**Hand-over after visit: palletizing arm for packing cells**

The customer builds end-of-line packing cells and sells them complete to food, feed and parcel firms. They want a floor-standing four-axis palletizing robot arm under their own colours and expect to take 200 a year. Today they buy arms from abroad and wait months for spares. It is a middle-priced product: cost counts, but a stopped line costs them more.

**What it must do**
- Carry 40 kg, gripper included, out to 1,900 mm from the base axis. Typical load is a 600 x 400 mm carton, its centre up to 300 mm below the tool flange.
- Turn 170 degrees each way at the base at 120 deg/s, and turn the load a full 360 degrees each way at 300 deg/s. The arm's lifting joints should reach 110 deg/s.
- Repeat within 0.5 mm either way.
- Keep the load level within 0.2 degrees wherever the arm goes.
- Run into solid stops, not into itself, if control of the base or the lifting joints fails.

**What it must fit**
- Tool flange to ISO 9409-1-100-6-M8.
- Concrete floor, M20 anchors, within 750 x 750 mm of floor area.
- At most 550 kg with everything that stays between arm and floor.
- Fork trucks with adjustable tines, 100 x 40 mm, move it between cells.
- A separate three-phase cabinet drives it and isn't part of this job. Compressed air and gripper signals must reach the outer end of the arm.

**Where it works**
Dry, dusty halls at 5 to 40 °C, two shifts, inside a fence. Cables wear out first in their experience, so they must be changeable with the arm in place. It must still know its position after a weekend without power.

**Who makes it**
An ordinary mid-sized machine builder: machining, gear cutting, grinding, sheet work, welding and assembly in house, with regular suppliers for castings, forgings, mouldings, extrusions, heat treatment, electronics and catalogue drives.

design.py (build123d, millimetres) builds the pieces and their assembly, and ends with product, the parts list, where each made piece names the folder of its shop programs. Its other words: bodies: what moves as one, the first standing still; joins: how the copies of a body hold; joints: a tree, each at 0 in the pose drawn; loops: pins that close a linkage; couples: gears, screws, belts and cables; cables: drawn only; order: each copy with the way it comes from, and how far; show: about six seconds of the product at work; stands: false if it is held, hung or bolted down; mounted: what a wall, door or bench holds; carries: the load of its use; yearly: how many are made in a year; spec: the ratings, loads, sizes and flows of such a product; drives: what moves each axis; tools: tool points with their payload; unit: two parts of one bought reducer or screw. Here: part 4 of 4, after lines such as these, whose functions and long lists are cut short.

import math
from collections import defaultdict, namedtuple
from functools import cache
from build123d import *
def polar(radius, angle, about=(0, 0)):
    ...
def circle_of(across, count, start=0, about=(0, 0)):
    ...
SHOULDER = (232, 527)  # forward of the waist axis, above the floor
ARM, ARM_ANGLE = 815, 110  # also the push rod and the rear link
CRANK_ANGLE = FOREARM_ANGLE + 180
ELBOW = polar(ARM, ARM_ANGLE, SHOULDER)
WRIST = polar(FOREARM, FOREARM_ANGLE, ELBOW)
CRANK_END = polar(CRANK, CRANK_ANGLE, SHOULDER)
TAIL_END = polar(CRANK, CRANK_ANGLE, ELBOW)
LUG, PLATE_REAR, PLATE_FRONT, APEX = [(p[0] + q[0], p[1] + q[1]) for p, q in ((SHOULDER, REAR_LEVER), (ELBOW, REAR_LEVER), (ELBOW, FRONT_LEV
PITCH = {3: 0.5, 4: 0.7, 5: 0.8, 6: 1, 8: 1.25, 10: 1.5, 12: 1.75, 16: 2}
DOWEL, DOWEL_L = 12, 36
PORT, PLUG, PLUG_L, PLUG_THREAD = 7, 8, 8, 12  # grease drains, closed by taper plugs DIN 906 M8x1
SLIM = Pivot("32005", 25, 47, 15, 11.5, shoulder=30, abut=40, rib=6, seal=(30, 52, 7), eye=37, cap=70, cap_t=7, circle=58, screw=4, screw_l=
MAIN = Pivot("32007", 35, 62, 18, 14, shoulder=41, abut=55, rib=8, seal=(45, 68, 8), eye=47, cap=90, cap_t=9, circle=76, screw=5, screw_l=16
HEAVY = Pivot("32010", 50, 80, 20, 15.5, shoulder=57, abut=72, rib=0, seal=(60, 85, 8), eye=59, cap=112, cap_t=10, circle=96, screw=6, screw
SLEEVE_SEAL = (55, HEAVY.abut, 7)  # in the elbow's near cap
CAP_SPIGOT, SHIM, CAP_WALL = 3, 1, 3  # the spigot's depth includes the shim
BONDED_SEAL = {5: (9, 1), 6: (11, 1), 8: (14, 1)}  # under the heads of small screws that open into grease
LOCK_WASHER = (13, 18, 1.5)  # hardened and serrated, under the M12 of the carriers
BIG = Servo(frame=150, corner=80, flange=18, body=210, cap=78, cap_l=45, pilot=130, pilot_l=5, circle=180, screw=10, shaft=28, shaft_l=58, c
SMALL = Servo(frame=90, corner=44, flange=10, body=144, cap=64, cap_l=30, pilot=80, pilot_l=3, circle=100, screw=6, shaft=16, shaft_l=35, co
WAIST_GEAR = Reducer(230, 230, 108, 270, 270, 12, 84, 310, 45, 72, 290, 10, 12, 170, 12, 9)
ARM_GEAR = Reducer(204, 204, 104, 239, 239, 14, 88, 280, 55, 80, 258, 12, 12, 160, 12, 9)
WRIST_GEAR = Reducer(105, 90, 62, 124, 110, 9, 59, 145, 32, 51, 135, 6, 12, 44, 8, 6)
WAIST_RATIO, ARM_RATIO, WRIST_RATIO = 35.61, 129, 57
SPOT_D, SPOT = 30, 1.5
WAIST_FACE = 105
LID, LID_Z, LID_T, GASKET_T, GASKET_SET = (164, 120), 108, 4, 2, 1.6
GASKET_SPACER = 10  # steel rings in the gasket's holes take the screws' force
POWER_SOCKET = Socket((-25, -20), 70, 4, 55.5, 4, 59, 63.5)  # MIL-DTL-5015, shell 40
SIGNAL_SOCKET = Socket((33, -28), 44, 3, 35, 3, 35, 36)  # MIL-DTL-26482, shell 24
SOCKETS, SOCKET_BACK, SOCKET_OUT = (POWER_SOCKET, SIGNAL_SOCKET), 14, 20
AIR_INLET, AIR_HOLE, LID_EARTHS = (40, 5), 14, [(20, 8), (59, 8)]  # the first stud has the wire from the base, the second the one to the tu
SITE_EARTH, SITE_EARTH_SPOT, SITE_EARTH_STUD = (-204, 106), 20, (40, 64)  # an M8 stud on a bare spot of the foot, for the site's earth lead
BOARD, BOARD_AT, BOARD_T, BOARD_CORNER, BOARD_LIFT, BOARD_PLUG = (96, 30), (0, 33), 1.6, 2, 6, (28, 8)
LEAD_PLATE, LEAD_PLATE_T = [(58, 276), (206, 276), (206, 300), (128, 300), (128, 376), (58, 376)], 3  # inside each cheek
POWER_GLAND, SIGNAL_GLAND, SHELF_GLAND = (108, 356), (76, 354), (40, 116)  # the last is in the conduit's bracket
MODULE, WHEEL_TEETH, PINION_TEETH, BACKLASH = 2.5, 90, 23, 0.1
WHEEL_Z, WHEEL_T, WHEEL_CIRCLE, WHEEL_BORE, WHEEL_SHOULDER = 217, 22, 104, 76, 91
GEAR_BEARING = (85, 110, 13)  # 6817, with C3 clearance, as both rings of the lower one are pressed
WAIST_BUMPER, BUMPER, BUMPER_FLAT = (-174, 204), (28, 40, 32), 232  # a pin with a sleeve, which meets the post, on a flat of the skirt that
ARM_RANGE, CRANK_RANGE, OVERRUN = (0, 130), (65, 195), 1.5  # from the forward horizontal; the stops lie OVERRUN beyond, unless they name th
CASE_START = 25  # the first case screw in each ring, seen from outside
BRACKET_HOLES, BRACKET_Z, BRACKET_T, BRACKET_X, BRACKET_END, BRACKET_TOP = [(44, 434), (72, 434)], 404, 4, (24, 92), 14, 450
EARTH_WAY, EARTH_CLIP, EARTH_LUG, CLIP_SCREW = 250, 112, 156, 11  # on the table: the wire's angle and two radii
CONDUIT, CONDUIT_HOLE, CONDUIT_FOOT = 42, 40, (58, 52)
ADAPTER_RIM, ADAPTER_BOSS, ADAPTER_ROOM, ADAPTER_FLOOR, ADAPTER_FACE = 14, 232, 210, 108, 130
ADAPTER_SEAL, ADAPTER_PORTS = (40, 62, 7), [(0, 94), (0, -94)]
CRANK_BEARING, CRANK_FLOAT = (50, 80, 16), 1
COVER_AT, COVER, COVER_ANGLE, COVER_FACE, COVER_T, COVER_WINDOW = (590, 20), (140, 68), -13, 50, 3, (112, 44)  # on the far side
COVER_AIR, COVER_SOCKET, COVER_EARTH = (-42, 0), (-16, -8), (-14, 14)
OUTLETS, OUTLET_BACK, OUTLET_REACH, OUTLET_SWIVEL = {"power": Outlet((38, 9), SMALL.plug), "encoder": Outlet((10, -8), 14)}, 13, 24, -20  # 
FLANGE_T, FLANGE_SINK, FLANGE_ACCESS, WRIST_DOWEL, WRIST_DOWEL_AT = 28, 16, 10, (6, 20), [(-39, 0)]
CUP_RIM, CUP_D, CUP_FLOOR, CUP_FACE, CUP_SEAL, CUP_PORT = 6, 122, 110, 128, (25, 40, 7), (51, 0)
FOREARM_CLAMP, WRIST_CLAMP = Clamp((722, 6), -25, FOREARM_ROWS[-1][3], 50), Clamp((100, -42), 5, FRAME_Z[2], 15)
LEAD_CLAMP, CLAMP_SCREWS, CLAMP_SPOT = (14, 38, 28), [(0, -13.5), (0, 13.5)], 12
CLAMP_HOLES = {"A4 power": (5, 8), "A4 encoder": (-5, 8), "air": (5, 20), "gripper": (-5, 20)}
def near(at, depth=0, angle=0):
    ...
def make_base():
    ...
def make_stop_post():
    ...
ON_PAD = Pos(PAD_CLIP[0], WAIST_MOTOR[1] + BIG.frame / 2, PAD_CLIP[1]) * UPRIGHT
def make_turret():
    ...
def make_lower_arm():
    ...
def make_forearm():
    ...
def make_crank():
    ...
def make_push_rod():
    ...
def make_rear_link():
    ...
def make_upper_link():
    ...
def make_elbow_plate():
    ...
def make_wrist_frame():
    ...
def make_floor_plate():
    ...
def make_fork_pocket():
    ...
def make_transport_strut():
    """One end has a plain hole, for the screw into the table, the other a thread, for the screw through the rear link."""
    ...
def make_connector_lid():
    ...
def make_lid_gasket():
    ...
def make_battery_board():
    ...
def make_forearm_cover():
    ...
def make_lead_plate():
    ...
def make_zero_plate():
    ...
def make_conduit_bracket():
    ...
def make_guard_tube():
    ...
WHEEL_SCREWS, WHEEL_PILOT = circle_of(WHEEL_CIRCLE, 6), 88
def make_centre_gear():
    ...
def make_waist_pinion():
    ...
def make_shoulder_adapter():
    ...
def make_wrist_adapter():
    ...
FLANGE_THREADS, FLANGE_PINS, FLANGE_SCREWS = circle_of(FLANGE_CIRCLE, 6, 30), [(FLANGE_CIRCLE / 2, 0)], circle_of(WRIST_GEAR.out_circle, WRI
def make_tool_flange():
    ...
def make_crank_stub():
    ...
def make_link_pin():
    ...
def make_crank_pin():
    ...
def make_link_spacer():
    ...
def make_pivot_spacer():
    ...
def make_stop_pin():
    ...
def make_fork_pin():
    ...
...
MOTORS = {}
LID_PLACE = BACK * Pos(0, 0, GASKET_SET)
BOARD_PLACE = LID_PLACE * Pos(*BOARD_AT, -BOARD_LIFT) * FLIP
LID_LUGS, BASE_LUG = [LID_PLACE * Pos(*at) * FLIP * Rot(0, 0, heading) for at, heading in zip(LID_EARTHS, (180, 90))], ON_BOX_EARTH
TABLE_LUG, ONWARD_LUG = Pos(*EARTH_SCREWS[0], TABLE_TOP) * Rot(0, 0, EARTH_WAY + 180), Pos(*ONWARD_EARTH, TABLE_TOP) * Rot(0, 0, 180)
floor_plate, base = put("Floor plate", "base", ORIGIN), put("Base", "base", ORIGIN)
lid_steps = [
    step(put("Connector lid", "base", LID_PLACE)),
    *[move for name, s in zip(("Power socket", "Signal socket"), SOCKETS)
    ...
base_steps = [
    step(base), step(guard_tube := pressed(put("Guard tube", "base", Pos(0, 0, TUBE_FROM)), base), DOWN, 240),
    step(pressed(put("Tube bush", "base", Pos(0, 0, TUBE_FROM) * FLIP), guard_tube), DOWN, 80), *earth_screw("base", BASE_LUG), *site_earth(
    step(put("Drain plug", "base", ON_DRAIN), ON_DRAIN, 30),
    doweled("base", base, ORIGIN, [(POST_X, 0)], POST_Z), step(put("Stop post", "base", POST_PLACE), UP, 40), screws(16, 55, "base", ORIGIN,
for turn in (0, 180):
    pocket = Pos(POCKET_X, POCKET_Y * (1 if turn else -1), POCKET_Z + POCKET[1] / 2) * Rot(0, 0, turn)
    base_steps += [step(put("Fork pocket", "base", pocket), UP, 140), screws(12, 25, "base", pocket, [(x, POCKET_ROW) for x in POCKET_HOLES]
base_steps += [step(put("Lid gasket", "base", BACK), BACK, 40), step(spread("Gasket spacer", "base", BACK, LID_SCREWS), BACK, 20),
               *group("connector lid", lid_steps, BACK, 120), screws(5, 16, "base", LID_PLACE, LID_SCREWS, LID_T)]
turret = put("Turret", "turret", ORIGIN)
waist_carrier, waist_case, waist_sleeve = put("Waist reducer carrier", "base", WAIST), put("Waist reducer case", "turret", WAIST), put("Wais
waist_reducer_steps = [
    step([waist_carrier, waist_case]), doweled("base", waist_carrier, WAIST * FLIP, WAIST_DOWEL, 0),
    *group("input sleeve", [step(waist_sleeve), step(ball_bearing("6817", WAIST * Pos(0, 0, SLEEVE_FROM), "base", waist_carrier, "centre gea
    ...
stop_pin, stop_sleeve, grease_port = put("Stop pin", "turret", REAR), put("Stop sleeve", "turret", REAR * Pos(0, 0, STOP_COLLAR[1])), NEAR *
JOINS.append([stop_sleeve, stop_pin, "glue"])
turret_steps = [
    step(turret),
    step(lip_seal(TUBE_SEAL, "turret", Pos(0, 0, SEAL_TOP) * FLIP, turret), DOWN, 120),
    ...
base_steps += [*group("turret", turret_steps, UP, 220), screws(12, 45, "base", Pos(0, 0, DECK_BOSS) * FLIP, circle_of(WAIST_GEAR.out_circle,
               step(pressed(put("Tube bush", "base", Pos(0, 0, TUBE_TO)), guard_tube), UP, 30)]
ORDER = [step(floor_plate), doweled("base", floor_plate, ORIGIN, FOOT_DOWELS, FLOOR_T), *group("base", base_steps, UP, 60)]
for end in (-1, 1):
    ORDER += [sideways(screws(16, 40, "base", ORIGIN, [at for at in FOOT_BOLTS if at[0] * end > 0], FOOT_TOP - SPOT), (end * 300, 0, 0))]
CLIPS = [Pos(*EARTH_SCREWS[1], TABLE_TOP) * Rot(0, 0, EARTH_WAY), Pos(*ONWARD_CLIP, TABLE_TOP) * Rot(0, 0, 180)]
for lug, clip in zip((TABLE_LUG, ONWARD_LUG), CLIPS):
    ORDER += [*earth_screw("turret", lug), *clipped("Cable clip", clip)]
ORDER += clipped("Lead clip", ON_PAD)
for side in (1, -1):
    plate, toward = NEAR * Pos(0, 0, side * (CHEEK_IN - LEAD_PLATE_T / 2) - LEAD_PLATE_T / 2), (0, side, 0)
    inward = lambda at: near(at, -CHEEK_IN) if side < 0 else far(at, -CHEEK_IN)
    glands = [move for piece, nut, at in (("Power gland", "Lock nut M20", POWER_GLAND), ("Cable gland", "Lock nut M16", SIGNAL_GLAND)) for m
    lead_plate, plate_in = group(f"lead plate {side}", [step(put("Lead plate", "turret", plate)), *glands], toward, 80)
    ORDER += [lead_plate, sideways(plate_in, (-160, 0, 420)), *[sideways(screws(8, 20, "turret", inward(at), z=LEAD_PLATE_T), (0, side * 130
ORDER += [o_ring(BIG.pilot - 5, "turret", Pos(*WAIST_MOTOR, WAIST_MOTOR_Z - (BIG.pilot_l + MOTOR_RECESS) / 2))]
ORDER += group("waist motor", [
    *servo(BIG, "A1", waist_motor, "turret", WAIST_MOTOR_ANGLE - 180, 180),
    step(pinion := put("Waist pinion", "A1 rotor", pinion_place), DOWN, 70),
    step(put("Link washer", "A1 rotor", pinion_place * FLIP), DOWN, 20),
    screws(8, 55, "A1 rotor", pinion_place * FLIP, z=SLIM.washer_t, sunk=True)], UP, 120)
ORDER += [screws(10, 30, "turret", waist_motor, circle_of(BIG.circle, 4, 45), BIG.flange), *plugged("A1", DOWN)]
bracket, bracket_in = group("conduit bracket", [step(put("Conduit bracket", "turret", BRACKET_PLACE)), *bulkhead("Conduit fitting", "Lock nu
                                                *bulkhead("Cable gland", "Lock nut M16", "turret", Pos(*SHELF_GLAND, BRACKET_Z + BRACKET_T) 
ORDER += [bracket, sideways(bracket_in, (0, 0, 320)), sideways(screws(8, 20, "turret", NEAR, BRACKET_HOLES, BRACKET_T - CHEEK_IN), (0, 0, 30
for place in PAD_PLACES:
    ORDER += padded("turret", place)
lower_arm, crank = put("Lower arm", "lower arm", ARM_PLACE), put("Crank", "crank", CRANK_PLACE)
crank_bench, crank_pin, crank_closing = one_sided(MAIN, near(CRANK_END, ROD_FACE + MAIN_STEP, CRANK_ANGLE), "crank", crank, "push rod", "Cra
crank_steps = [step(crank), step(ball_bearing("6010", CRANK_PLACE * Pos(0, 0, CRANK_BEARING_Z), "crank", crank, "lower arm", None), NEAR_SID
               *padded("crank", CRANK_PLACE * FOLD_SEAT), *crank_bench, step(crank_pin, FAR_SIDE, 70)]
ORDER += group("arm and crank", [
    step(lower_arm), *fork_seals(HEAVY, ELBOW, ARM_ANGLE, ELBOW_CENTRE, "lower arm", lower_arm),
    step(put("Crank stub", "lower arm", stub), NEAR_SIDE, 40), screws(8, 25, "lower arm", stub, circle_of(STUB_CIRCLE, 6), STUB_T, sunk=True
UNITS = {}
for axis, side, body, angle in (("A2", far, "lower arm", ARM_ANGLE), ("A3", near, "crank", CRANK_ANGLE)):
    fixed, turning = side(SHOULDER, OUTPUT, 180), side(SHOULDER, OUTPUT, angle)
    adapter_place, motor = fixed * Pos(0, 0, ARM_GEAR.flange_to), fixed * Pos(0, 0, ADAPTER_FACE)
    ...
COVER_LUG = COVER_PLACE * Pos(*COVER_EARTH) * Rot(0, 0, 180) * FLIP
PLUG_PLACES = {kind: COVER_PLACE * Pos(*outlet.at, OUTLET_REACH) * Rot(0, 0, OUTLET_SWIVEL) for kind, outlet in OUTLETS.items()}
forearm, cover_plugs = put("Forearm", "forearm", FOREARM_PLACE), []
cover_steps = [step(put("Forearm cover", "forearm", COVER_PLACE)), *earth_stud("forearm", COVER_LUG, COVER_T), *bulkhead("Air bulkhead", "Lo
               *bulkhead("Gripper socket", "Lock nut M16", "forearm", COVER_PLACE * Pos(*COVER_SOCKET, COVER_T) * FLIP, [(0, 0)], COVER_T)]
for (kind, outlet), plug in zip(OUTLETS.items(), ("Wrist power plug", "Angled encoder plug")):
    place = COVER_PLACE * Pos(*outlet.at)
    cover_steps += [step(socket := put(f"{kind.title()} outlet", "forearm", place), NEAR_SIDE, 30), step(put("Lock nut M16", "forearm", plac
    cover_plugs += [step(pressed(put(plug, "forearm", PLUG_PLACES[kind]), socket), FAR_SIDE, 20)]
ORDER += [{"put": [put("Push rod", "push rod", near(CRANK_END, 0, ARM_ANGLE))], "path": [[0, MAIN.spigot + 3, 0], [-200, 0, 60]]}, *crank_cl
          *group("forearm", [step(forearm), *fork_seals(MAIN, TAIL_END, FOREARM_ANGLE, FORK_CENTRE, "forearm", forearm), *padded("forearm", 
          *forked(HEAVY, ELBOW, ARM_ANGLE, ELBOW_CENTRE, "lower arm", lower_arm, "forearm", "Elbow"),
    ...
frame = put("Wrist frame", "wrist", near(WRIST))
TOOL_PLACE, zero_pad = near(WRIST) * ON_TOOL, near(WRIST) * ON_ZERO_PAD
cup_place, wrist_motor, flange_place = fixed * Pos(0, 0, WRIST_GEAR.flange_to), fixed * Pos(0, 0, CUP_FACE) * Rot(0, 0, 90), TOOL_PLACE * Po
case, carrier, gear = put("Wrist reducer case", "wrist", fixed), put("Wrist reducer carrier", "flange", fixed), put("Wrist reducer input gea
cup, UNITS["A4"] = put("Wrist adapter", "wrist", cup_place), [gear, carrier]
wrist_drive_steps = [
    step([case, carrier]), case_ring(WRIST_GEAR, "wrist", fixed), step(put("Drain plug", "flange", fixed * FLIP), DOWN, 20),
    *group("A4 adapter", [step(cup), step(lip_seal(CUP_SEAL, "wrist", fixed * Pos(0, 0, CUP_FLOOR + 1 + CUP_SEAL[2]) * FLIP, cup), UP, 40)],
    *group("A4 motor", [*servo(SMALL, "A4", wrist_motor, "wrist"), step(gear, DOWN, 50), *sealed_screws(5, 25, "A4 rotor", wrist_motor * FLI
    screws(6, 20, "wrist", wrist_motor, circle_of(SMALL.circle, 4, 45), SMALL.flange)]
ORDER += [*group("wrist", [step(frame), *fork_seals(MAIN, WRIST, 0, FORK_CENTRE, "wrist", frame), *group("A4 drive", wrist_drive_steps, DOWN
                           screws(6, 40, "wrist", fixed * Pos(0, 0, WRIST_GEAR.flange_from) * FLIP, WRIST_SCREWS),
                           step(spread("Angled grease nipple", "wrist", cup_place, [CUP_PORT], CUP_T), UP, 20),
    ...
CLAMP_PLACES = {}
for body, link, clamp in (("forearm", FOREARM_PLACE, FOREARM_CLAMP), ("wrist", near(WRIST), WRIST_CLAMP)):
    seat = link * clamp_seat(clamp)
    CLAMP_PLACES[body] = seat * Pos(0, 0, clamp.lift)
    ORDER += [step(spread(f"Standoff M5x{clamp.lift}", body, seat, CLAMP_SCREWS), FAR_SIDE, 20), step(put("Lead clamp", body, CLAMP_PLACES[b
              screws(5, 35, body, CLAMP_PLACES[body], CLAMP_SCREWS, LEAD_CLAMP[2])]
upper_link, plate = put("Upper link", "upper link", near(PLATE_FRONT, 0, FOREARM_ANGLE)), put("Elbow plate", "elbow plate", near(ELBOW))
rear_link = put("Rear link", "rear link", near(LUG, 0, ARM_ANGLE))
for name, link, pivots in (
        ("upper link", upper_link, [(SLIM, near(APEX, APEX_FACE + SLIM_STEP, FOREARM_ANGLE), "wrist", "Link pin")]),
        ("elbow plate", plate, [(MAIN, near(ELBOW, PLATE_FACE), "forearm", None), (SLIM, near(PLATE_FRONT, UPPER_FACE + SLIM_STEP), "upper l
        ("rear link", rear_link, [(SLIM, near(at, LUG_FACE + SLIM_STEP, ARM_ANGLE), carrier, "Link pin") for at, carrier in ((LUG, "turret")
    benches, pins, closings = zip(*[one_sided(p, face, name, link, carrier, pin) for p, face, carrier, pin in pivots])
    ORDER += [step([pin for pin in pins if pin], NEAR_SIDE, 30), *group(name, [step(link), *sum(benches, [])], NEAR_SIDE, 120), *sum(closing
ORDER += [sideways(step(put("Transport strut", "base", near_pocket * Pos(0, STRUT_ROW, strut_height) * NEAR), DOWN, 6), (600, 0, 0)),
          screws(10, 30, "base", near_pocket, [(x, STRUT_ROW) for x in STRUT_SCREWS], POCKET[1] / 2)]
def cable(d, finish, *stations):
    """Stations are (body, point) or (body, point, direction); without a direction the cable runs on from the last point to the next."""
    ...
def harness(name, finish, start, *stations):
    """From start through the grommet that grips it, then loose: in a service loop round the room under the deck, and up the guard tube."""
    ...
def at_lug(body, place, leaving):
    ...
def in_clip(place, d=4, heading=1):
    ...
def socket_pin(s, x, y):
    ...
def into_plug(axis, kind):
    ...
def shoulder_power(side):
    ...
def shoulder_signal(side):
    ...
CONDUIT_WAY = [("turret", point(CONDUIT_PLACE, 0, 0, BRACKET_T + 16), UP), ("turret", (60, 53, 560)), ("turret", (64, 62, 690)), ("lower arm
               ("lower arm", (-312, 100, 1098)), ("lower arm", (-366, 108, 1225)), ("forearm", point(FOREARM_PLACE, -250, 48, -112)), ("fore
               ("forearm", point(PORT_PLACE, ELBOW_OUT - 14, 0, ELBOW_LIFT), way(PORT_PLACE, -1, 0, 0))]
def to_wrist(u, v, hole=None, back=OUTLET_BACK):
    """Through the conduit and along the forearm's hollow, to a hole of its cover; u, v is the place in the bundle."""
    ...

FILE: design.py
def wrist_lead(kind, finish, sag, *stations):
    """From its plug on the cover through both clamps. Between them it hangs sag under the pin, and bends to six diameters or more; that point is carried with the wrist"""
    name, outlet = f"A4 {kind}", OUTLETS[kind]
    tail = ("forearm", point(PLUG_PLACES[kind], plug_length(outlet), 0, 0.8 * outlet.plug), way(PLUG_PLACES[kind], 1, 0, 0))
    before, after = [[(body, point(place, end * LEAD_CLAMP[0] / 2, *CLAMP_HOLES[name]), way(place, 1, 0, 0)) for end in (-1, 1)] for body, place in CLAMP_PLACES.items()]
    return cable(LINES[name].d, finish, tail, *before, ("wrist", point(near(WRIST), 0, -sag, SPOT - WRIST_CLAMP.side - WRIST_CLAMP.lift - CLAMP_HOLES[name][1])), *after, *stations)


LID_LOOP = [((-184, 15, 116), (1, 0.9, 0)), ((-168, 44, 117), FAR_SIDE), ((-170, 57, 104), DOWN), ((-172, 44, 91), NEAR_SIDE), ((-180, -6, 94), NEAR_SIDE), ((-166, -20, 94), (1, 0, 0))]
POWER, SIGNAL, EARTH = "#c9873f rubber", "#b9a45e rubber", "green rubber"

# Rails, all from the cabinet, which fuses them. On the power socket: three-phase drive outputs of up to 400 V, for A1 to A3 (8 A, 24 A peak) on its nine 46 A contacts and for A4
# (2 A, 6 A peak) on 13 A ones, as is the brakes' 24 V 3 A; each motor's earth has a contact of its own. On the signal socket: 5 V 1 A and serial data for the four encoders,
# the four thermal protectors, which the drives read, and 24 V 2 A with I/O for the gripper. 3.6 V from the board's cell keeps the encoders' turn counts; it is changed with the cabinet off.
# Each motor has its drive in the cabinet and one cable for phases, earth and brake (4 x 1.5 + 2 x 0.75 mm2; A4 4 x 0.75 + 2 x 0.5), and one shielded cable for encoder, cell and protector.
# The cabinet's two-channel stop circuit cuts the drives and the brakes' 24 V. Air, 6 bar, runs from the lid to the forearm's cover.
# All lines are torsion cables for 360 degrees a metre. Each lies loose from the grommet to its gland or clip beyond the tube, 870 mm or more, so the waist's 170 degrees twist it by under 200 a metre.
# The harness is changed with the robot on its floor plate: lid, grommet and lines come out of the box as one, and the plugs follow one by one through conduit, tube and throat.
# The glands stay on their leads and slip out of slots, the cover's sockets come off inward, and the leads over the wrist pin are short spares with a plug at each end.
# The site's earth lead goes to the M8 stud on the foot; 4 mm2 wires bond lid, turret and forearm cover to the base. The lid's wire lies in a loop of 200 mm, and the harness gives as much,
# so the lid draws 120 mm out for a change of cell with every lead on.
CABLES = [
    harness("A1 power", POWER, socket_pin(POWER_SOCKET, -18, -8), ("turret", (-14, 44, 346)), ("turret", (-11, 140, 336)), ("turret", (-36, 178, 312)), in_clip(ON_PAD, 11, -1), ("turret", (-178, 176, 306)),
            ("turret", (-212, 120, 318)), into_plug("A1", "power")),
    harness("A2 power", POWER, socket_pin(POWER_SOCKET, 2, -12), *shoulder_power(1), into_plug("A2", "power")),
    harness("A3 power", POWER, socket_pin(POWER_SOCKET, 15, -14), *shoulder_power(-1), into_plug("A3", "power")),
    harness("A4 power", POWER, socket_pin(POWER_SOCKET, -8, -17), *to_wrist(6, 6, OUTLETS["power"].at)),
    wrist_lead("power", POWER, 50, ("wrist", point(TOOL_PLACE, 0, 86, -6), (0, -0.25, 1)), into_plug("A4", "power")),
    harness("A1 encoder", SIGNAL, socket_pin(SIGNAL_SOCKET, -1, -1), ("turret", (14, 76, 334)), *[("turret", (*SHELF_GLAND, BRACKET_Z + z), UP) for z in (-23, 12)], ("turret", (42, 106, 490)), into_plug("A1", "signal")),
    harness("A2 encoder", SIGNAL, socket_pin(SIGNAL_SOCKET, -7, -7), *shoulder_signal(1), into_plug("A2", "signal")),
    harness("A3 encoder", SIGNAL, socket_pin(SIGNAL_SOCKET, 9, -2), *shoulder_signal(-1), into_plug("A3", "signal")),
    harness("A4 encoder", SIGNAL, socket_pin(SIGNAL_SOCKET, -12, 1), *to_wrist(-6, 6, OUTLETS["encoder"].at)),
    wrist_lead("encoder", SIGNAL, 40, ("wrist", point(TOOL_PLACE, -12, 93, -6), UP), ("wrist", point(TOOL_PLACE, -3, 93, 117), UP), into_plug("A4", "signal")),
    harness("gripper", "grey rubber", socket_pin(SIGNAL_SOCKET, 4, -9), *to_wrist(-6, -6, COVER_SOCKET)),
    harness("air", "blue plastic", [("base", point(LID_PLACE, *AIR_INLET, -8), (1, 0, 0)), ("base", (-166, -41, 92), (0.2, 0, -1))], *to_wrist(6, -6, COVER_AIR, 8)),
    cable(4, EARTH, *at_lug("base", LID_LUGS[0], True), *[("base", *station) for station in LID_LOOP], *at_lug("base", BASE_LUG, False)),
    harness("earth", EARTH, [*at_lug("base", LID_LUGS[1], True), ("base", (-184, -57, 86), (1, 0.2, -0.2))], ("turret", (*polar(52, EARTH_WAY), 330)), in_clip(CLIPS[0]), *at_lug("turret", TABLE_LUG, False)),
    cable(4, EARTH, *at_lug("turret", ONWARD_LUG, True), in_clip(CLIPS[1]), ("turret", (*CONDUIT_FOOT, 320), UP), *to_wrist(0, 0), ("forearm", point(COVER_LUG, 41, 0, 22)), *at_lug("forearm", COVER_LUG, False)),
    cable(3, "red rubber", ("base", point(BOARD_PLACE, *BOARD_PLUG, BOARD_T + 6), (1, 0, 0)), ("base", (-174, -31, 112), DOWN), ("base", point(LID_PLACE, SIGNAL_SOCKET.at[0], SIGNAL_SOCKET.at[1] + 9, LID_T - SOCKET_BACK), (-1, 0, 0))),
    cable(CONDUIT, "black plastic", *CONDUIT_WAY)]


def copies(name, piece):
    return [place * piece for place in PLACES[name]]


if __name__ == "__main__":
    assembly = Compound(children=[
        *copies("Floor plate", make_floor_plate()),  # Floor plate
        *copies("Base", make_base()),  # Base
        *copies("Connector lid", make_connector_lid()),  # Connector lid
        *copies("Battery board", make_battery_board()),  # Battery board
        *copies("Guard tube", make_guard_tube()),  # Guard tube
        *copies("Stop post", make_stop_post()),  # Stop post
        *copies("Fork pocket", make_fork_pocket()),  # Fork pocket
        *copies("Transport strut", make_transport_strut()),  # Transport strut
        *copies("Lid gasket", make_lid_gasket()),  # Lid gasket
        *copies("Turret", make_turret()),  # Turret
        *copies("Centre gear", make_centre_gear()),  # Centre gear
        *copies("Stop pin", make_stop_pin()),  # Stop pin
        *copies("Lead plate", make_lead_plate()),  # Lead plate
        *copies("Link pin", make_link_pin()),  # Link pin
        *copies("Link washer", make_link_washer()),  # Link washer
        *copies("Link spacer", make_link_spacer()),  # Link spacer
        *copies("Waist pinion", make_waist_pinion()),  # Waist pinion
        *copies("Conduit bracket", make_conduit_bracket()),  # Conduit bracket
        *copies("Lower arm", make_lower_arm()),  # Lower arm
        *copies("Crank", make_crank()),  # Crank
        *copies("Crank stub", make_crank_stub()),  # Crank stub
        *copies("Shoulder adapter", make_shoulder_adapter()),  # Shoulder adapter
        *copies("Forearm", make_forearm()),  # Forearm
        *copies("Elbow pin", make_elbow_pin()),  # Elbow pin
        *copies("Elbow ring", make_elbow_ring()),  # Elbow ring
        *copies("Elbow cap", make_elbow_cap()),  # Elbow cap
        *copies("Elbow sleeve", make_elbow_sleeve()),  # Elbow sleeve
        *copies("Elbow seal cap", make_elbow_seal_cap()),  # Elbow seal cap
        *copies("Push rod", make_push_rod()),  # Push rod
        *copies("Fork pin", make_fork_pin()),  # Fork pin
        *copies("Fork ring", make_fork_ring()),  # Fork ring
        *copies("Pivot washer", make_pivot_washer()),  # Pivot washer
        *copies("Pivot spacer", make_pivot_spacer()),  # Pivot spacer
        *copies("Pivot cap", make_pivot_cap()),  # Pivot cap
        *copies("Crank pin", make_crank_pin()),  # Crank pin
        *copies("Forearm cover", make_forearm_cover()),  # Forearm cover
        *copies("Wrist frame", make_wrist_frame()),  # Wrist frame
        *copies("Wrist adapter", make_wrist_adapter()),  # Wrist adapter
        *copies("Zero plate", make_zero_plate()),  # Zero plate
        *copies("Tool flange", make_tool_flange()),  # Tool flange
        *copies("Upper link", make_upper_link()),  # Upper link
        *copies("Elbow plate", make_elbow_plate()),  # Elbow plate
        *copies("Rear link", make_rear_link()),  # Rear link
        *copies("Link cap", make_link_cap()),  # Link cap
        *copies("Power socket", make_panel_socket(POWER_SOCKET)),  # Power socket
        *copies("Signal socket", make_panel_socket(SIGNAL_SOCKET)),  # Signal socket
        *copies("Air bulkhead", make_bulkhead(AIR_HOLE, LID_T, 17, 14, 8)),  # Air bulkhead
        *copies("Lock nut M14", make_lock_nut(AIR_HOLE, 17)),  # Lock nut M14
        *copies("Earth lug", make_earth_lug()),  # Earth lug
        *copies("Spring washer", make_spring_washer(5)),  # Spring washer
        *copies("Earth nut", make_earth_nut(5)),  # Earth nut
        *copies("Earth stud M8", make_earth_stud()),  # Earth stud M8
        *copies("Earth nut M8", make_earth_nut(8)),  # Earth nut M8
        *copies("Earth washer M8", make_plain_ring(*WASHER_M8)),  # Earth washer M8
        *copies("Spring washer M8", make_spring_washer(8)),  # Spring washer M8
        *copies("Standoff M3x6", make_standoff(STANDOFF_SIZES["Standoff M3x6"])),  # Standoff M3x6
        *copies("Standoff M5x15", make_standoff(STANDOFF_SIZES["Standoff M5x15"])),  # Standoff M5x15
        *copies("Standoff M5x50", make_standoff(STANDOFF_SIZES["Standoff M5x50"])),  # Standoff M5x50
        *copies("Standoff M5x60", make_standoff(STANDOFF_SIZES["Standoff M5x60"])),  # Standoff M5x60
        *copies("Harness grommet", make_harness_grommet()),  # Harness grommet
        *copies("Tube bush", make_tube_bush()),  # Tube bush
        *copies("Drain plug", make_drain_plug()),  # Drain plug
        *copies("Gasket spacer", make_plain_ring(5.1, GASKET_SPACER, GASKET_SET)),  # Gasket spacer
        *copies("Waist reducer carrier", make_waist_carrier()),  # Waist reducer carrier
        *copies("Waist reducer case", make_reducer_case(WAIST_GEAR, 15)),  # Waist reducer case
        *copies("Waist reducer input sleeve", make_waist_sleeve()),  # Waist reducer input sleeve
        *copies("Bearing 6817 outer ring", make_ball_ring(GEAR_BEARING, True)),  # Bearing 6817 outer ring
        *copies("Bearing 6817 inner ring", make_ball_ring(GEAR_BEARING, False)),  # Bearing 6817 inner ring
        *copies("Wave washer", make_wave_washer()),  # Wave washer
        *copies("O-ring 10x2.5", make_o_ring(10)),  # O-ring 10x2.5
        *copies("O-ring 266x2.5", make_o_ring(266)),  # O-ring 266x2.5
        *copies("O-ring 69x2.5", make_o_ring(69)),  # O-ring 69x2.5
        *copies("Lip seal 70x90x10", make_lip_seal(70, 90, 10)),  # Lip seal 70x90x10
        *copies("Stop sleeve", make_plain_ring(*BUMPER)),  # Stop sleeve
        *copies("Grease nipple", make_grease_nipple()),  # Grease nipple
        *copies("Angled grease nipple", make_angled_nipple()),  # Angled grease nipple
        *copies("Bonded seal M6", make_plain_ring(6, *BONDED_SEAL[6])),  # Bonded seal M6
        *copies("Dowel", make_dowel(DOWEL, DOWEL_L)),  # Dowel
        *copies("Wrist dowel", make_dowel(*WRIST_DOWEL)),  # Wrist dowel
        *copies("Cable clip", make_cable_clip(4)),  # Cable clip
        *copies("Lead clip", make_cable_clip(11)),  # Lead clip
        *copies("O-ring 125x2.5", make_o_ring(125)),  # O-ring 125x2.5
        *copies("Main servo housing", make_servo_housing(BIG)),  # Main servo housing
        *copies("Main servo stator", make_servo_stator(BIG)),  # Main servo stator
        *copies("Main servo brake", make_servo_brake(BIG)),  # Main servo brake
        *copies("Main servo encoder", make_servo_encoder(BIG)),  # Main servo encoder
        *copies("Main servo cap", make_servo_cap(BIG)),  # Main servo cap
        *copies("Main servo rotor", make_servo_rotor(BIG)),  # Main servo rotor
        *copies("Key 8x7x40", make_key(BIG)),  # Key 8x7x40
        *copies("Main power plug", make_angled_plug(BIG)),  # Main power plug
        *copies("Main encoder plug", make_encoder_plug(BIG)),  # Main encoder plug
        *copies("Conduit fitting", make_conduit_fitting()),  # Conduit fitting
        *copies("Lock nut M40", make_lock_nut(CONDUIT_HOLE, 50)),  # Lock nut M40
        *copies("Stop pad", make_stop_pad()),  # Stop pad
        *copies("Bearing 6010 outer ring", make_ball_ring(CRANK_BEARING, True)),  # Bearing 6010 outer ring
        *copies("Bearing 6010 inner ring", make_ball_ring(CRANK_BEARING, False)),  # Bearing 6010 inner ring
        *copies("Arm reducer case", make_reducer_case(ARM_GEAR, CASE_START)),  # Arm reducer case
        *copies("Arm reducer carrier", make_arm_carrier()),  # Arm reducer carrier
        *copies("Arm reducer input gear", make_input_gear(ARM_GEAR, BIG, ADAPTER_SEAL[0], ADAPTER_FACE)),  # Arm reducer input gear
        *copies("O-ring 235x2.5", make_o_ring(235)),  # O-ring 235x2.5
        *copies("O-ring 185x2.5", make_o_ring(185)),  # O-ring 185x2.5
        *copies("Lock washer M12", make_plain_ring(*LOCK_WASHER)),  # Lock washer M12
        *copies("Lip seal 40x62x7", make_lip_seal(40, 62, 7)),  # Lip seal 40x62x7
        *copies("Bonded seal M8", make_plain_ring(8, *BONDED_SEAL[8])),  # Bonded seal M8
        *copies("Lip seal 60x85x8", make_lip_seal(*HEAVY.seal)),  # Lip seal 60x85x8
        *copies("Bearing 32010 cup", make_bearing_cup(HEAVY)),  # Bearing 32010 cup
        *copies("Bearing 32010 cone", make_bearing_cone(HEAVY)),  # Bearing 32010 cone
        *copies("Shim 72x80", make_plain_ring(HEAVY.abut, HEAVY.od - 0.2, SHIM)),  # Shim 72x80
        *copies("Lip seal 55x72x7", make_lip_seal(*SLEEVE_SEAL)),  # Lip seal 55x72x7
        *copies("Lip seal 45x68x8", make_lip_seal(*MAIN.seal)),  # Lip seal 45x68x8
        *copies("Bearing 32007 cup", make_bearing_cup(MAIN)),  # Bearing 32007 cup
        *copies("Bearing 32007 cone", make_bearing_cone(MAIN)),  # Bearing 32007 cone
        *copies("Shim 55x62", make_plain_ring(MAIN.abut, MAIN.od - 0.2, SHIM)),  # Shim 55x62
        *copies("Conduit elbow", make_conduit_elbow()),  # Conduit elbow
        *copies("Cable gland", make_bulkhead(16, COVER_T, 20, 22, 8.2)),  # Cable gland
        *copies("Lock nut M16", make_lock_nut(16, 20)),  # Lock nut M16
        *copies("Power gland", make_bulkhead(20, LEAD_PLATE_T, 24, 22, 11.2)),  # Power gland
        *copies("Lock nut M20", make_lock_nut(20, 24)),  # Lock nut M20
        *copies("Gripper socket", make_bulkhead(16, COVER_T, 19, 13, 8.2)),  # Gripper socket
        *copies("Wrist reducer case", make_reducer_case(WRIST_GEAR, 15)),  # Wrist reducer case
        *copies("Wrist reducer carrier", make_wrist_carrier()),  # Wrist reducer carrier
        *copies("Wrist reducer input gear", make_input_gear(WRIST_GEAR, SMALL, CUP_SEAL[0], CUP_FACE)),  # Wrist reducer input gear
        *copies("O-ring 106x2.5", make_o_ring(106)),  # O-ring 106x2.5
        *copies("Lip seal 25x40x7", make_lip_seal(25, 40, 7)),  # Lip seal 25x40x7
        *copies("Wrist servo housing", make_servo_housing(SMALL)),  # Wrist servo housing
        *copies("Wrist servo stator", make_servo_stator(SMALL)),  # Wrist servo stator
        *copies("Wrist servo brake", make_servo_brake(SMALL)),  # Wrist servo brake
        *copies("Wrist servo encoder", make_servo_encoder(SMALL)),  # Wrist servo encoder
        *copies("Wrist servo cap", make_servo_cap(SMALL)),  # Wrist servo cap
        *copies("Wrist servo rotor", make_servo_rotor(SMALL)),  # Wrist servo rotor
        *copies("Key 5x5x20", make_key(SMALL)),  # Key 5x5x20
        *copies("Bonded seal M5", make_plain_ring(5, *BONDED_SEAL[5])),  # Bonded seal M5
        *copies("Wrist power plug", make_angled_plug(SMALL)),  # Wrist power plug
        *copies("Angled encoder plug", make_angled_plug(OUTLETS["encoder"])),  # Angled encoder plug
        *copies("Power outlet", make_outlet(OUTLETS["power"])),  # Power outlet
        *copies("Encoder outlet", make_outlet(OUTLETS["encoder"])),  # Encoder outlet
        *copies("Lead clamp", make_lead_clamp()),  # Lead clamp
        *copies("Wrist encoder plug", make_encoder_plug(SMALL)),  # Wrist encoder plug
        *copies("Lip seal 30x52x7", make_lip_seal(*SLIM.seal)),  # Lip seal 30x52x7
        *copies("Bearing 32005 cup", make_bearing_cup(SLIM)),  # Bearing 32005 cup
        *copies("Bearing 32005 cone", make_bearing_cone(SLIM)),  # Bearing 32005 cone
        *copies("Screw M3x8", make_cap_screw(3, 8)),  # Screw M3x8
        *copies("Screw M4x8", make_cap_screw(4, 8)),  # Screw M4x8
        *copies("Screw M5x20", make_cap_screw(5, 20)),  # Screw M5x20
        *copies("Screw M5x35", make_cap_screw(5, 35)),  # Screw M5x35
        *copies("Screw M5x14", make_cap_screw(5, 14)),  # Screw M5x14
        *copies("Screw M3x6", make_cap_screw(3, 6)),  # Screw M3x6
        *copies("Screw M5x10", make_cap_screw(5, 10)),  # Screw M5x10
        *copies("Screw M16x55", make_cap_screw(16, 55)),  # Screw M16x55
        *copies("Screw M12x25", make_cap_screw(12, 25)),  # Screw M12x25
        *copies("Screw M5x16", make_cap_screw(5, 16)),  # Screw M5x16
        *copies("Screw M6x25", make_cap_screw(6, 25)),  # Screw M6x25
        *copies("Screw M10x45", make_cap_screw(10, 45)),  # Screw M10x45
        *copies("Countersunk screw M8x90", make_countersunk_screw(8, 90)),  # Countersunk screw M8x90
        *copies("Screw M6x8", make_cap_screw(6, 8)),  # Screw M6x8
        *copies("Screw M12x45", make_cap_screw(12, 45)),  # Screw M12x45
        *copies("Screw M16x40", make_cap_screw(16, 40)),  # Screw M16x40
        *copies("Countersunk screw M8x55", make_countersunk_screw(8, 55)),  # Countersunk screw M8x55
        *copies("Screw M10x30", make_cap_screw(10, 30)),  # Screw M10x30
        *copies("Screw M8x20", make_cap_screw(8, 20)),  # Screw M8x20
        *copies("Screw M6x12", make_cap_screw(6, 12)),  # Screw M6x12
        *copies("Countersunk screw M8x25", make_countersunk_screw(8, 25)),  # Countersunk screw M8x25
        *copies("Screw M12x110", make_cap_screw(12, 110)),  # Screw M12x110
        *copies("Screw M12x70", make_cap_screw(12, 70)),  # Screw M12x70
        *copies("Screw M12x60", make_cap_screw(12, 60)),  # Screw M12x60
        *copies("Screw M8x30", make_cap_screw(8, 30)),  # Screw M8x30
        *copies("Screw M6x16", make_cap_screw(6, 16)),  # Screw M6x16
        *copies("Countersunk screw M12x35", make_countersunk_screw(12, 35)),  # Countersunk screw M12x35
        *copies("Countersunk screw M12x110", make_countersunk_screw(12, 110)),  # Countersunk screw M12x110
        *copies("Screw M5x12", make_cap_screw(5, 12)),  # Screw M5x12
        *copies("Screw M5x25", make_cap_screw(5, 25)),  # Screw M5x25
        *copies("Screw M6x20", make_cap_screw(6, 20)),  # Screw M6x20
        *copies("Screw M6x40", make_cap_screw(6, 40)),  # Screw M6x40
        *copies("Screw M8x25", make_cap_screw(8, 25)),  # Screw M8x25
        *copies("Screw M4x12", make_cap_screw(4, 12)),  # Screw M4x12
    ])


RED = "#c5424a paint"

IRON, DUCTILE, LIGHT, WROUGHT = "cast iron", "ductile iron", "aluminium A356", "aluminium 6061-T6"
STEEL, C45, ALLOY, CASE_STEEL = "mild steel S235", "steel C45", "alloy steel 42CrMo4", "case-hardening steel 16MnCr5"


def thread(m, at, start, end, male=False, pitch=None):
    return {"male": male, "d": m, "pitch": pitch or PITCH[m], "from": [*at, start], "to": [*at, end]}


def made(material, finish, *names):
    return {name: {"folder": name.lower().replace(" ", "_"), "material": material, "finish": finish} for name in names}


def bought(what, material, finish, grams, threads=None):
    return {"bought": what, "material": material, "finish": finish, "grams": grams, **({"threads": threads} if threads else {})}


def servo_pieces(kind, s, what, grams):
    looks = dict(housing=("aluminium", RED), stator=("electrical steel and copper", "copper"), brake=("steel", "blackened steel"), encoder=("plastic", "black plastic"), cap=("aluminium", RED), rotor=("steel", "ground steel"))
    end = [thread(s.end_screw, (0, 0), -s.shaft_l, END_THREAD[s.end_screw] - s.shaft_l)]
    return {f"{kind} servo {part}": bought(what, *look, g, end if part == "rotor" else None) for (part, look), g in zip(looks.items(), grams)}


WAIST_UNIT, ARM_UNIT, WRIST_UNIT = "hollow cycloidal reducer 310 x 108, 35.61 to 1, 1470 N m", "cycloidal reducer 280 x 104, 129 to 1, 1568 N m", "cycloidal reducer 145 x 62, 57 to 1, 167 N m"
PAINTED_OVER = {(4, 12), (5, 12), (5, 16), (6, 16), (6, 20), (6, 40), (10, 30), (12, 60)}  # screws whose heads get the robot's top coat
PIECES = {
    **made(STEEL, "#dcdcde paint", "Floor plate"),
    **made(IRON, RED, "Base", "Turret", "Shoulder adapter"),
    **made(LIGHT, RED, "Lower arm", "Forearm", "Wrist frame"),
    **made(DUCTILE, RED, "Crank", "Push rod", "Elbow plate", "Rear link", "Upper link", "Stop post"),
    **made(STEEL, "#2a2b28 paint", "Fork pocket"),
    **made(STEEL, "#d9a514 paint", "Transport strut"),
    **made(STEEL, RED, "Connector lid", "Forearm cover", "Conduit bracket", "Lead plate", "Zero plate"),
    **made(STEEL, "blackened steel", "Guard tube"),
    **made(C45, RED, "Tool flange", "Link cap", "Pivot cap", "Elbow cap", "Elbow seal cap"),
    **made(C45, "blackened steel", "Crank stub", "Link washer", "Pivot washer"),
    **made(ALLOY, "ground steel", "Link pin", "Crank pin", "Fork pin", "Elbow pin", "Fork ring", "Elbow ring", "Elbow sleeve", "Link spacer", "Pivot spacer"),
    **made(ALLOY, "blackened steel", "Stop pin"),
    **made(CASE_STEEL, "ground steel", "Centre gear", "Waist pinion"),
    **made(WROUGHT, RED, "Wrist adapter"),
    **made("rubber NBR", "black rubber", "Lid gasket"),
    **made("FR4", "green", "Battery board"),
    **servo_pieces("Main", BIG, "AC servo motor, 150 flange, 3 kW, 14.3 N m at 2000 rpm, 3000 rpm at most, with oil seal, 24 V brake, thermal protector and multi-turn absolute encoder", (3200, 6500, 1900, 150, 150, 3600)),
    **servo_pieces("Wrist", SMALL, "AC servo motor, 90 flange, 750 W, 2.4 N m, 3000 rpm, with 24 V brake, thermal protector and multi-turn absolute encoder", (850, 1400, 450, 80, 70, 750)),
    "Waist reducer case": bought(WAIST_UNIT, "steel", "blackened steel", 12000),
    "Waist reducer carrier": bought(WAIST_UNIT, "steel", "ground steel", 23000, [thread(12, (x, -y), 0, 24) for x, y in circle_of(WAIST_GEAR.out_circle, WAIST_GEAR.out_count)]),
    "Waist reducer input sleeve": bought(WAIST_UNIT, "steel", "ground steel", 2100, [thread(6, at, WHEEL_Z - WAIST_FACE, WHEEL_Z - WAIST_FACE - 13) for at in WHEEL_SCREWS]),
    "Arm reducer case": bought(ARM_UNIT, "steel", RED, 9000),
    "Arm reducer carrier": bought(ARM_UNIT, "steel", "ground steel", 17000),
    "Arm reducer input gear": bought(ARM_UNIT, "steel", "ground steel", 480),
    "Wrist reducer case": bought(WRIST_UNIT, "steel", RED, 2000),
    "Wrist reducer carrier": bought(WRIST_UNIT, "steel", "ground steel", 2500, [thread(PLUG, (0, 0), 0, PLUG_THREAD, pitch=1), *[thread(8, at, 0, 16) for at in FLANGE_SCREWS]]),
    "Wrist reducer input gear": bought(WRIST_UNIT, "steel", "ground steel", 240),
    **{f"Bearing {p.bearing} {ring}": bought(f"taper roller bearing {p.bearing}, {p.bore} x {p.od} x {p.wide}", "bearing steel 100Cr6", "ground steel", g)
       for p, grams in ((SLIM, (36, 74)), (MAIN, (75, 150)), (HEAVY, (125, 245))) for ring, g in zip(("cup", "cone"), grams)},
    **{f"Bearing {name} {ring} ring": bought("ball bearing {}, {} x {} x {}{}".format(name, *size, clearance), "bearing steel 100Cr6", "ground steel", g)
       for name, size, clearance, grams in (("6817", GEAR_BEARING, ", clearance C3", (175, 95)), ("6010", CRANK_BEARING, ", clearance C4", (175, 85))) for ring, g in zip(("outer", "inner"), grams)},
    **{name: bought(f"rotary shaft seal {name.split()[-1].replace('x', ' x ')}, type A, nbr", "rubber", "black rubber", int(name.split("x")[1]) // 3) for name in PLACES if name.startswith("Lip seal")},
    **{name: bought(f"{name}, NBR", "rubber", "black rubber", round(float(name[7:].split("x")[0]) / 45, 1)) for name in PLACES if name.startswith("O-ring")},
    # Cap screws are class 12.9, countersunk ones 10.9; all but the earth, drain and strut screws are set with thread locker, which also seals the carriers' threads and isn't listed
    **{name: {"bought": f"ISO4762 M{m}x{length}", "finish": RED if (m, length) in PAINTED_OVER else "blackened steel"} for name, (m, length) in CAP_SCREWS.items()},
    **{name: {"bought": f"ISO10642 M{m}x{length}", "finish": "blackened steel"} for name, (m, length) in COUNTERSUNK_SCREWS.items()},
    "Key 8x7x40": bought("parallel key DIN6885 A 8 x 7 x 40, steel C45", C45, "steel", 17),
    "Key 5x5x20": bought("parallel key DIN6885 A 5 x 5 x 20, steel C45", C45, "steel", 4),
    "Dowel": {"bought": f"ISO2338 {DOWEL}x{DOWEL_L}"},
    "Wrist dowel": {"bought": "ISO2338 {}x{}".format(*WRIST_DOWEL)},
    "Lock washer M12": bought("serrated conical lock washer for M12 cap screws of class 12.9, 13 x 18 x 1.5, hardened spring steel", "spring steel", "blackened steel", 1.4),
    "Wave washer": bought("wave spring washer for bearing 6817, 109.4 x 100 x 0.8, 4 waves, 7 free, 200 N", "spring steel", "bright steel", 10),
    "Drain plug": bought("taper screw plug DIN906 M8x1, steel, hexagon socket 4", STEEL, "blackened steel", 2.5, [thread(PLUG, (0, 0), -PLUG_L, 0, True, 1)]),
    **{f"Bonded seal M{m}": bought(f"bonded seal washer for M{m}, {outside} x {thick}, steel ring with nitrile lip", "zinc steel", "zinc steel", round((outside ** 2 - m ** 2) * thick / 190, 1)) for m, (outside, thick) in BONDED_SEAL.items()},
    **{f"Shim {p.abut}x{p.od}": bought(f"bearing housing shim {p.abut} x {p.od}, picked from 0.4 to 1.2 thick to set the preload", "steel", "steel", p.od // 12) for p in (MAIN, HEAVY)},
    "Gasket spacer": bought("shim ring 5 x 10 x 1.6, DIN 988", "steel", "steel", 0.7),
    "Harness grommet": bought("split multi-hole cable grommet with strain relief, in a PA6 frame 126 x 18 x 12 for two M5", "PA6", "black plastic", 25),
    "Tube bush": bought("push-in cable protection bush for a 62 mm tube, bore 58", "PA6", "black plastic", 10),
    "Grease nipple": bought("grease nipple M6, DIN 71412 A, straight", "zinc steel", "zinc steel", 3, [thread(6, (0, 0), -5.5, 0, True)]),
    "Angled grease nipple": bought("grease nipple M6, DIN 71412 B, 45 degrees", "zinc steel", "zinc steel", 6, [thread(6, (0, 0), -5.5, 0, True)]),
    "Stop sleeve": bought("polyurethane buffer sleeve 28 x 40 x 32, 95 Shore A", "polyurethane", "#9a958c plastic", 25),
    "Stop pad": bought("polyurethane stop pad 44 x 40 x 25, 95 Shore A, bonded on a 4 mm steel back, for M6", "polyurethane", "#4f332e plastic", 95),
    "Main power plug": bought("angled circular servo power plug M23, 6 poles, 30 A, 630 V, keyed", "aluminium", "#55574f paint", 130),
    "Wrist power plug": bought("angled circular servo power plug M15, 6 poles, 9 A, keyed", "aluminium", "#55574f paint", 40),
    "Main encoder plug": bought("circular encoder plug M17, 10 poles, keyed", "zinc", "nickel", 40),
    "Wrist encoder plug": bought("circular encoder plug M12, 8 poles, keyed", "zinc", "nickel", 15),
    "Angled encoder plug": bought("angled circular encoder plug M12, 8 poles, keyed", "zinc", "nickel", 20),
    **{name: bought(f"{what}, keyed, panel, rear mounting M16x1.5", "brass", "nickel", 25, [thread(16, (0, 0), 0, COVER_T + 8, True, 1.5)])
       for name, what in (("Power outlet", "circular servo power socket M15, 6 poles, 9 A"), ("Encoder outlet", "circular encoder socket M12, 8 poles"))},
    "Lead clamp": bought("split cable clamp for four lines of 6 to 8 mm, rubber lined, 38 x 28 x 14 for two M5", "PA6", "black plastic", 14),
    "Power socket": bought("circular panel socket with cable clamp, shell 40, 29 poles: 4 of 80 A, 9 of 46 A, 16 of 13 A, 500 V, keyed", "aluminium", "#55574f paint", 220),
    "Signal socket": bought("circular panel socket with cable clamp, shell 24, 61 poles, 5 A, keyed", "aluminium", "#55574f paint", 70),
    "Air bulkhead": bought("push-in bulkhead union M14x1, 8 mm tube, 10 bar", "brass", "nickel", 25, [thread(14, (0, 0), -LID_T - 8, 0, True, 1)]),
    "Cable gland": bought("brass cable gland M16x1.5", "brass", "nickel", 28, [thread(16, (0, 0), -COVER_T - 8, 0, True, 1.5)]),
    "Power gland": bought("brass cable gland M20x1.5", "brass", "nickel", 38, [thread(20, (0, 0), -LEAD_PLATE_T - 8, 0, True, 1.5)]),
    "Gripper socket": bought("circular connector M12 A, 8 pins, panel, rear mounting M16x1.5, 30 V, 2 A", "brass", "nickel", 22, [thread(16, (0, 0), -COVER_T - 8, 0, True, 1.5)]),
    "Conduit fitting": bought("straight conduit fitting M40x1.5 for 42 mm conduit", "PA6", "black plastic", 45, [thread(40, (0, 0), -BRACKET_T - 8, 0, True, 1.5)]),
    "Conduit elbow": bought("flanged conduit elbow for 42 mm conduit", "PA6", "black plastic", 75),
    **{f"Lock nut M{m}": bought(f"lock nut M{m}x{pitch}", "brass", "nickel", g, [thread(m, (0, 0), -5, 0, False, pitch)]) for m, pitch, g in ((14, 1, 4), (16, 1.5, 6), (20, 1.5, 8), (40, 1.5, 38))},
    "Earth lug": bought("crimp ring terminal for 4 mm2 wire, M5 earth lug", "copper, tinned", "tin", 1.5),
    "Spring washer": bought("spring lock washer DIN 127 for M5", "zinc steel", "zinc steel", 0.4),
    "Earth nut": {"bought": "ISO4032 M5"},
    "Earth stud M8": {"bought": f"ROD M8x{SITE_EARTH_STUD[0]}", "finish": "zinc steel"},
    "Earth nut M8": {"bought": "ISO4032 M8", "finish": "zinc steel"},
    "Earth washer M8": {"bought": "ISO7089 M8", "finish": "zinc steel"},
    "Spring washer M8": bought("spring lock washer DIN 127 for M8", "zinc steel", "zinc steel", 1.6),
    "Cable clip": bought("rubber-lined cable clamp (P-clip) for 4 mm, screw M5", "zinc steel", "zinc steel", 4),
    "Lead clip": bought("rubber-lined cable clamp (P-clip) for 11 mm, screw M5", "zinc steel", "zinc steel", 7),
    **{name: bought(f"hexagon standoff M{s.m} x {s.length}, male and female", "zinc steel", "zinc steel", round(s.across ** 2 * s.length / 160), [thread(s.m, (0, 0), -s.stud, 0, True), thread(s.m, (0, 0), s.length, s.length - s.thread)])
       for name, s in STANDOFF_SIZES.items()},
}


def hinge(name, on, moves, at, axis=NEAR_SIDE, **more):
    return {"name": name, "type": "hinge", "on": on, "moves": moves, "at": at if len(at) == 3 else [at[0], 0, at[1]], "axis": list(axis), **more}


def drive(axis, rated, peak, speed):
    return {"joint": axis, "by": [MOTORS[axis]["stator"], MOTORS[axis]["rotor"]], "rated": rated, "peak": peak, "speed": speed, "brake": True}


TOOL_POINT = point(flange_place)
product = {
    "name": "Four-axis palletizing robot, 40 kg",
    "yearly": 200,
    "pieces": PIECES,
    "bodies": dict(BODIES),
    "joins": JOINS,
    "joints": [
        hinge("A1", "base", "turret", (0, 0, WAIST_FACE), UP, range=[-170, 170]),
        hinge("A2", "turret", "lower arm", SHOULDER, range=[a - ARM_ANGLE for a in ARM_RANGE], after={"A3": -15.5}),
        hinge("A3", "turret", "crank", SHOULDER, range=[a - CRANK_ANGLE for a in CRANK_RANGE], after={"A2": -72}),
        hinge("elbow", "lower arm", "forearm", ELBOW),
        hinge("crank pin", "crank", "push rod", CRANK_END),
        hinge("plate pivot", "forearm", "elbow plate", ELBOW),
        hinge("lug pin", "turret", "rear link", LUG),
        hinge("wrist pin", "forearm", "wrist", WRIST),
        hinge("plate front pin", "elbow plate", "upper link", PLATE_FRONT),
        hinge("A4", "wrist", "flange", TOOL_POINT, UP, range=[-360, 360]),
        hinge("centre gear", "turret", "centre gear", (0, 0, WHEEL_Z), UP),
        *[hinge(f"{axis} rotor", motor["body"], f"{axis} rotor", point(motor["place"]), UP if axis in ("A1", "A4") else NEAR_SIDE) for axis, motor in MOTORS.items()]],
    "loops": [{"between": pair, "at": [at[0], 0, at[1]], "axis": list(NEAR_SIDE)}
              for pair, at in ((["push rod", "forearm"], TAIL_END), (["rear link", "elbow plate"], PLATE_REAR), (["upper link", "wrist"], APEX))],
    "couples": [
        {"follows": "centre gear", "drive": "A1", "ratio": -WAIST_RATIO, "between": [waist_sleeve, waist_carrier], "unit": True},
        {"follows": "A1 rotor", "drive": "centre gear", "ratio": -WHEEL_TEETH / PINION_TEETH, "between": [pinion, centre_gear]},
        *[{"follows": f"{axis} rotor", "drive": axis, "ratio": WRIST_RATIO if axis == "A4" else ARM_RATIO, "between": pair, "unit": True} for axis, pair in UNITS.items()]],
    # Motor torque x ratio x 0.8, or the reducer's own rating where that is less
    "drives": [drive("A1", 1470, 3675, 120), drive("A2", 1470, 3900, 110), drive("A3", 1470, 3900, 110), drive("A4", 109, 320, 300)],
    "tools": [{"on": flange, "at": TOOL_POINT, "payload_kg": 40}],
    "carries": [{"on": [flange], "newtons": 400}],
    "cables": CABLES,
    "order": ORDER,
    "show": [
        {"move": {"A1": -45, "A2": -45, "A3": -30}, "seconds": 1.2},
        {"move": {"A2": -20, "A3": 5}, "seconds": 0.8},
        {"move": {"A1": 125, "A4": 180}, "seconds": 1.8},
        {"move": {"A2": -70, "A3": -35}, "seconds": 1},
        {"move": {"A2": -20, "A3": 5}, "seconds": 0.8},
        {"move": {"A1": 0, "A2": 0, "A3": 0, "A4": 0}, "seconds": 1.4}],
    "stands": False,
    "mounted": [floor_plate],
    "spec": {"grams": 514000, "mates": [[flange, "PCD 100"]]},
}
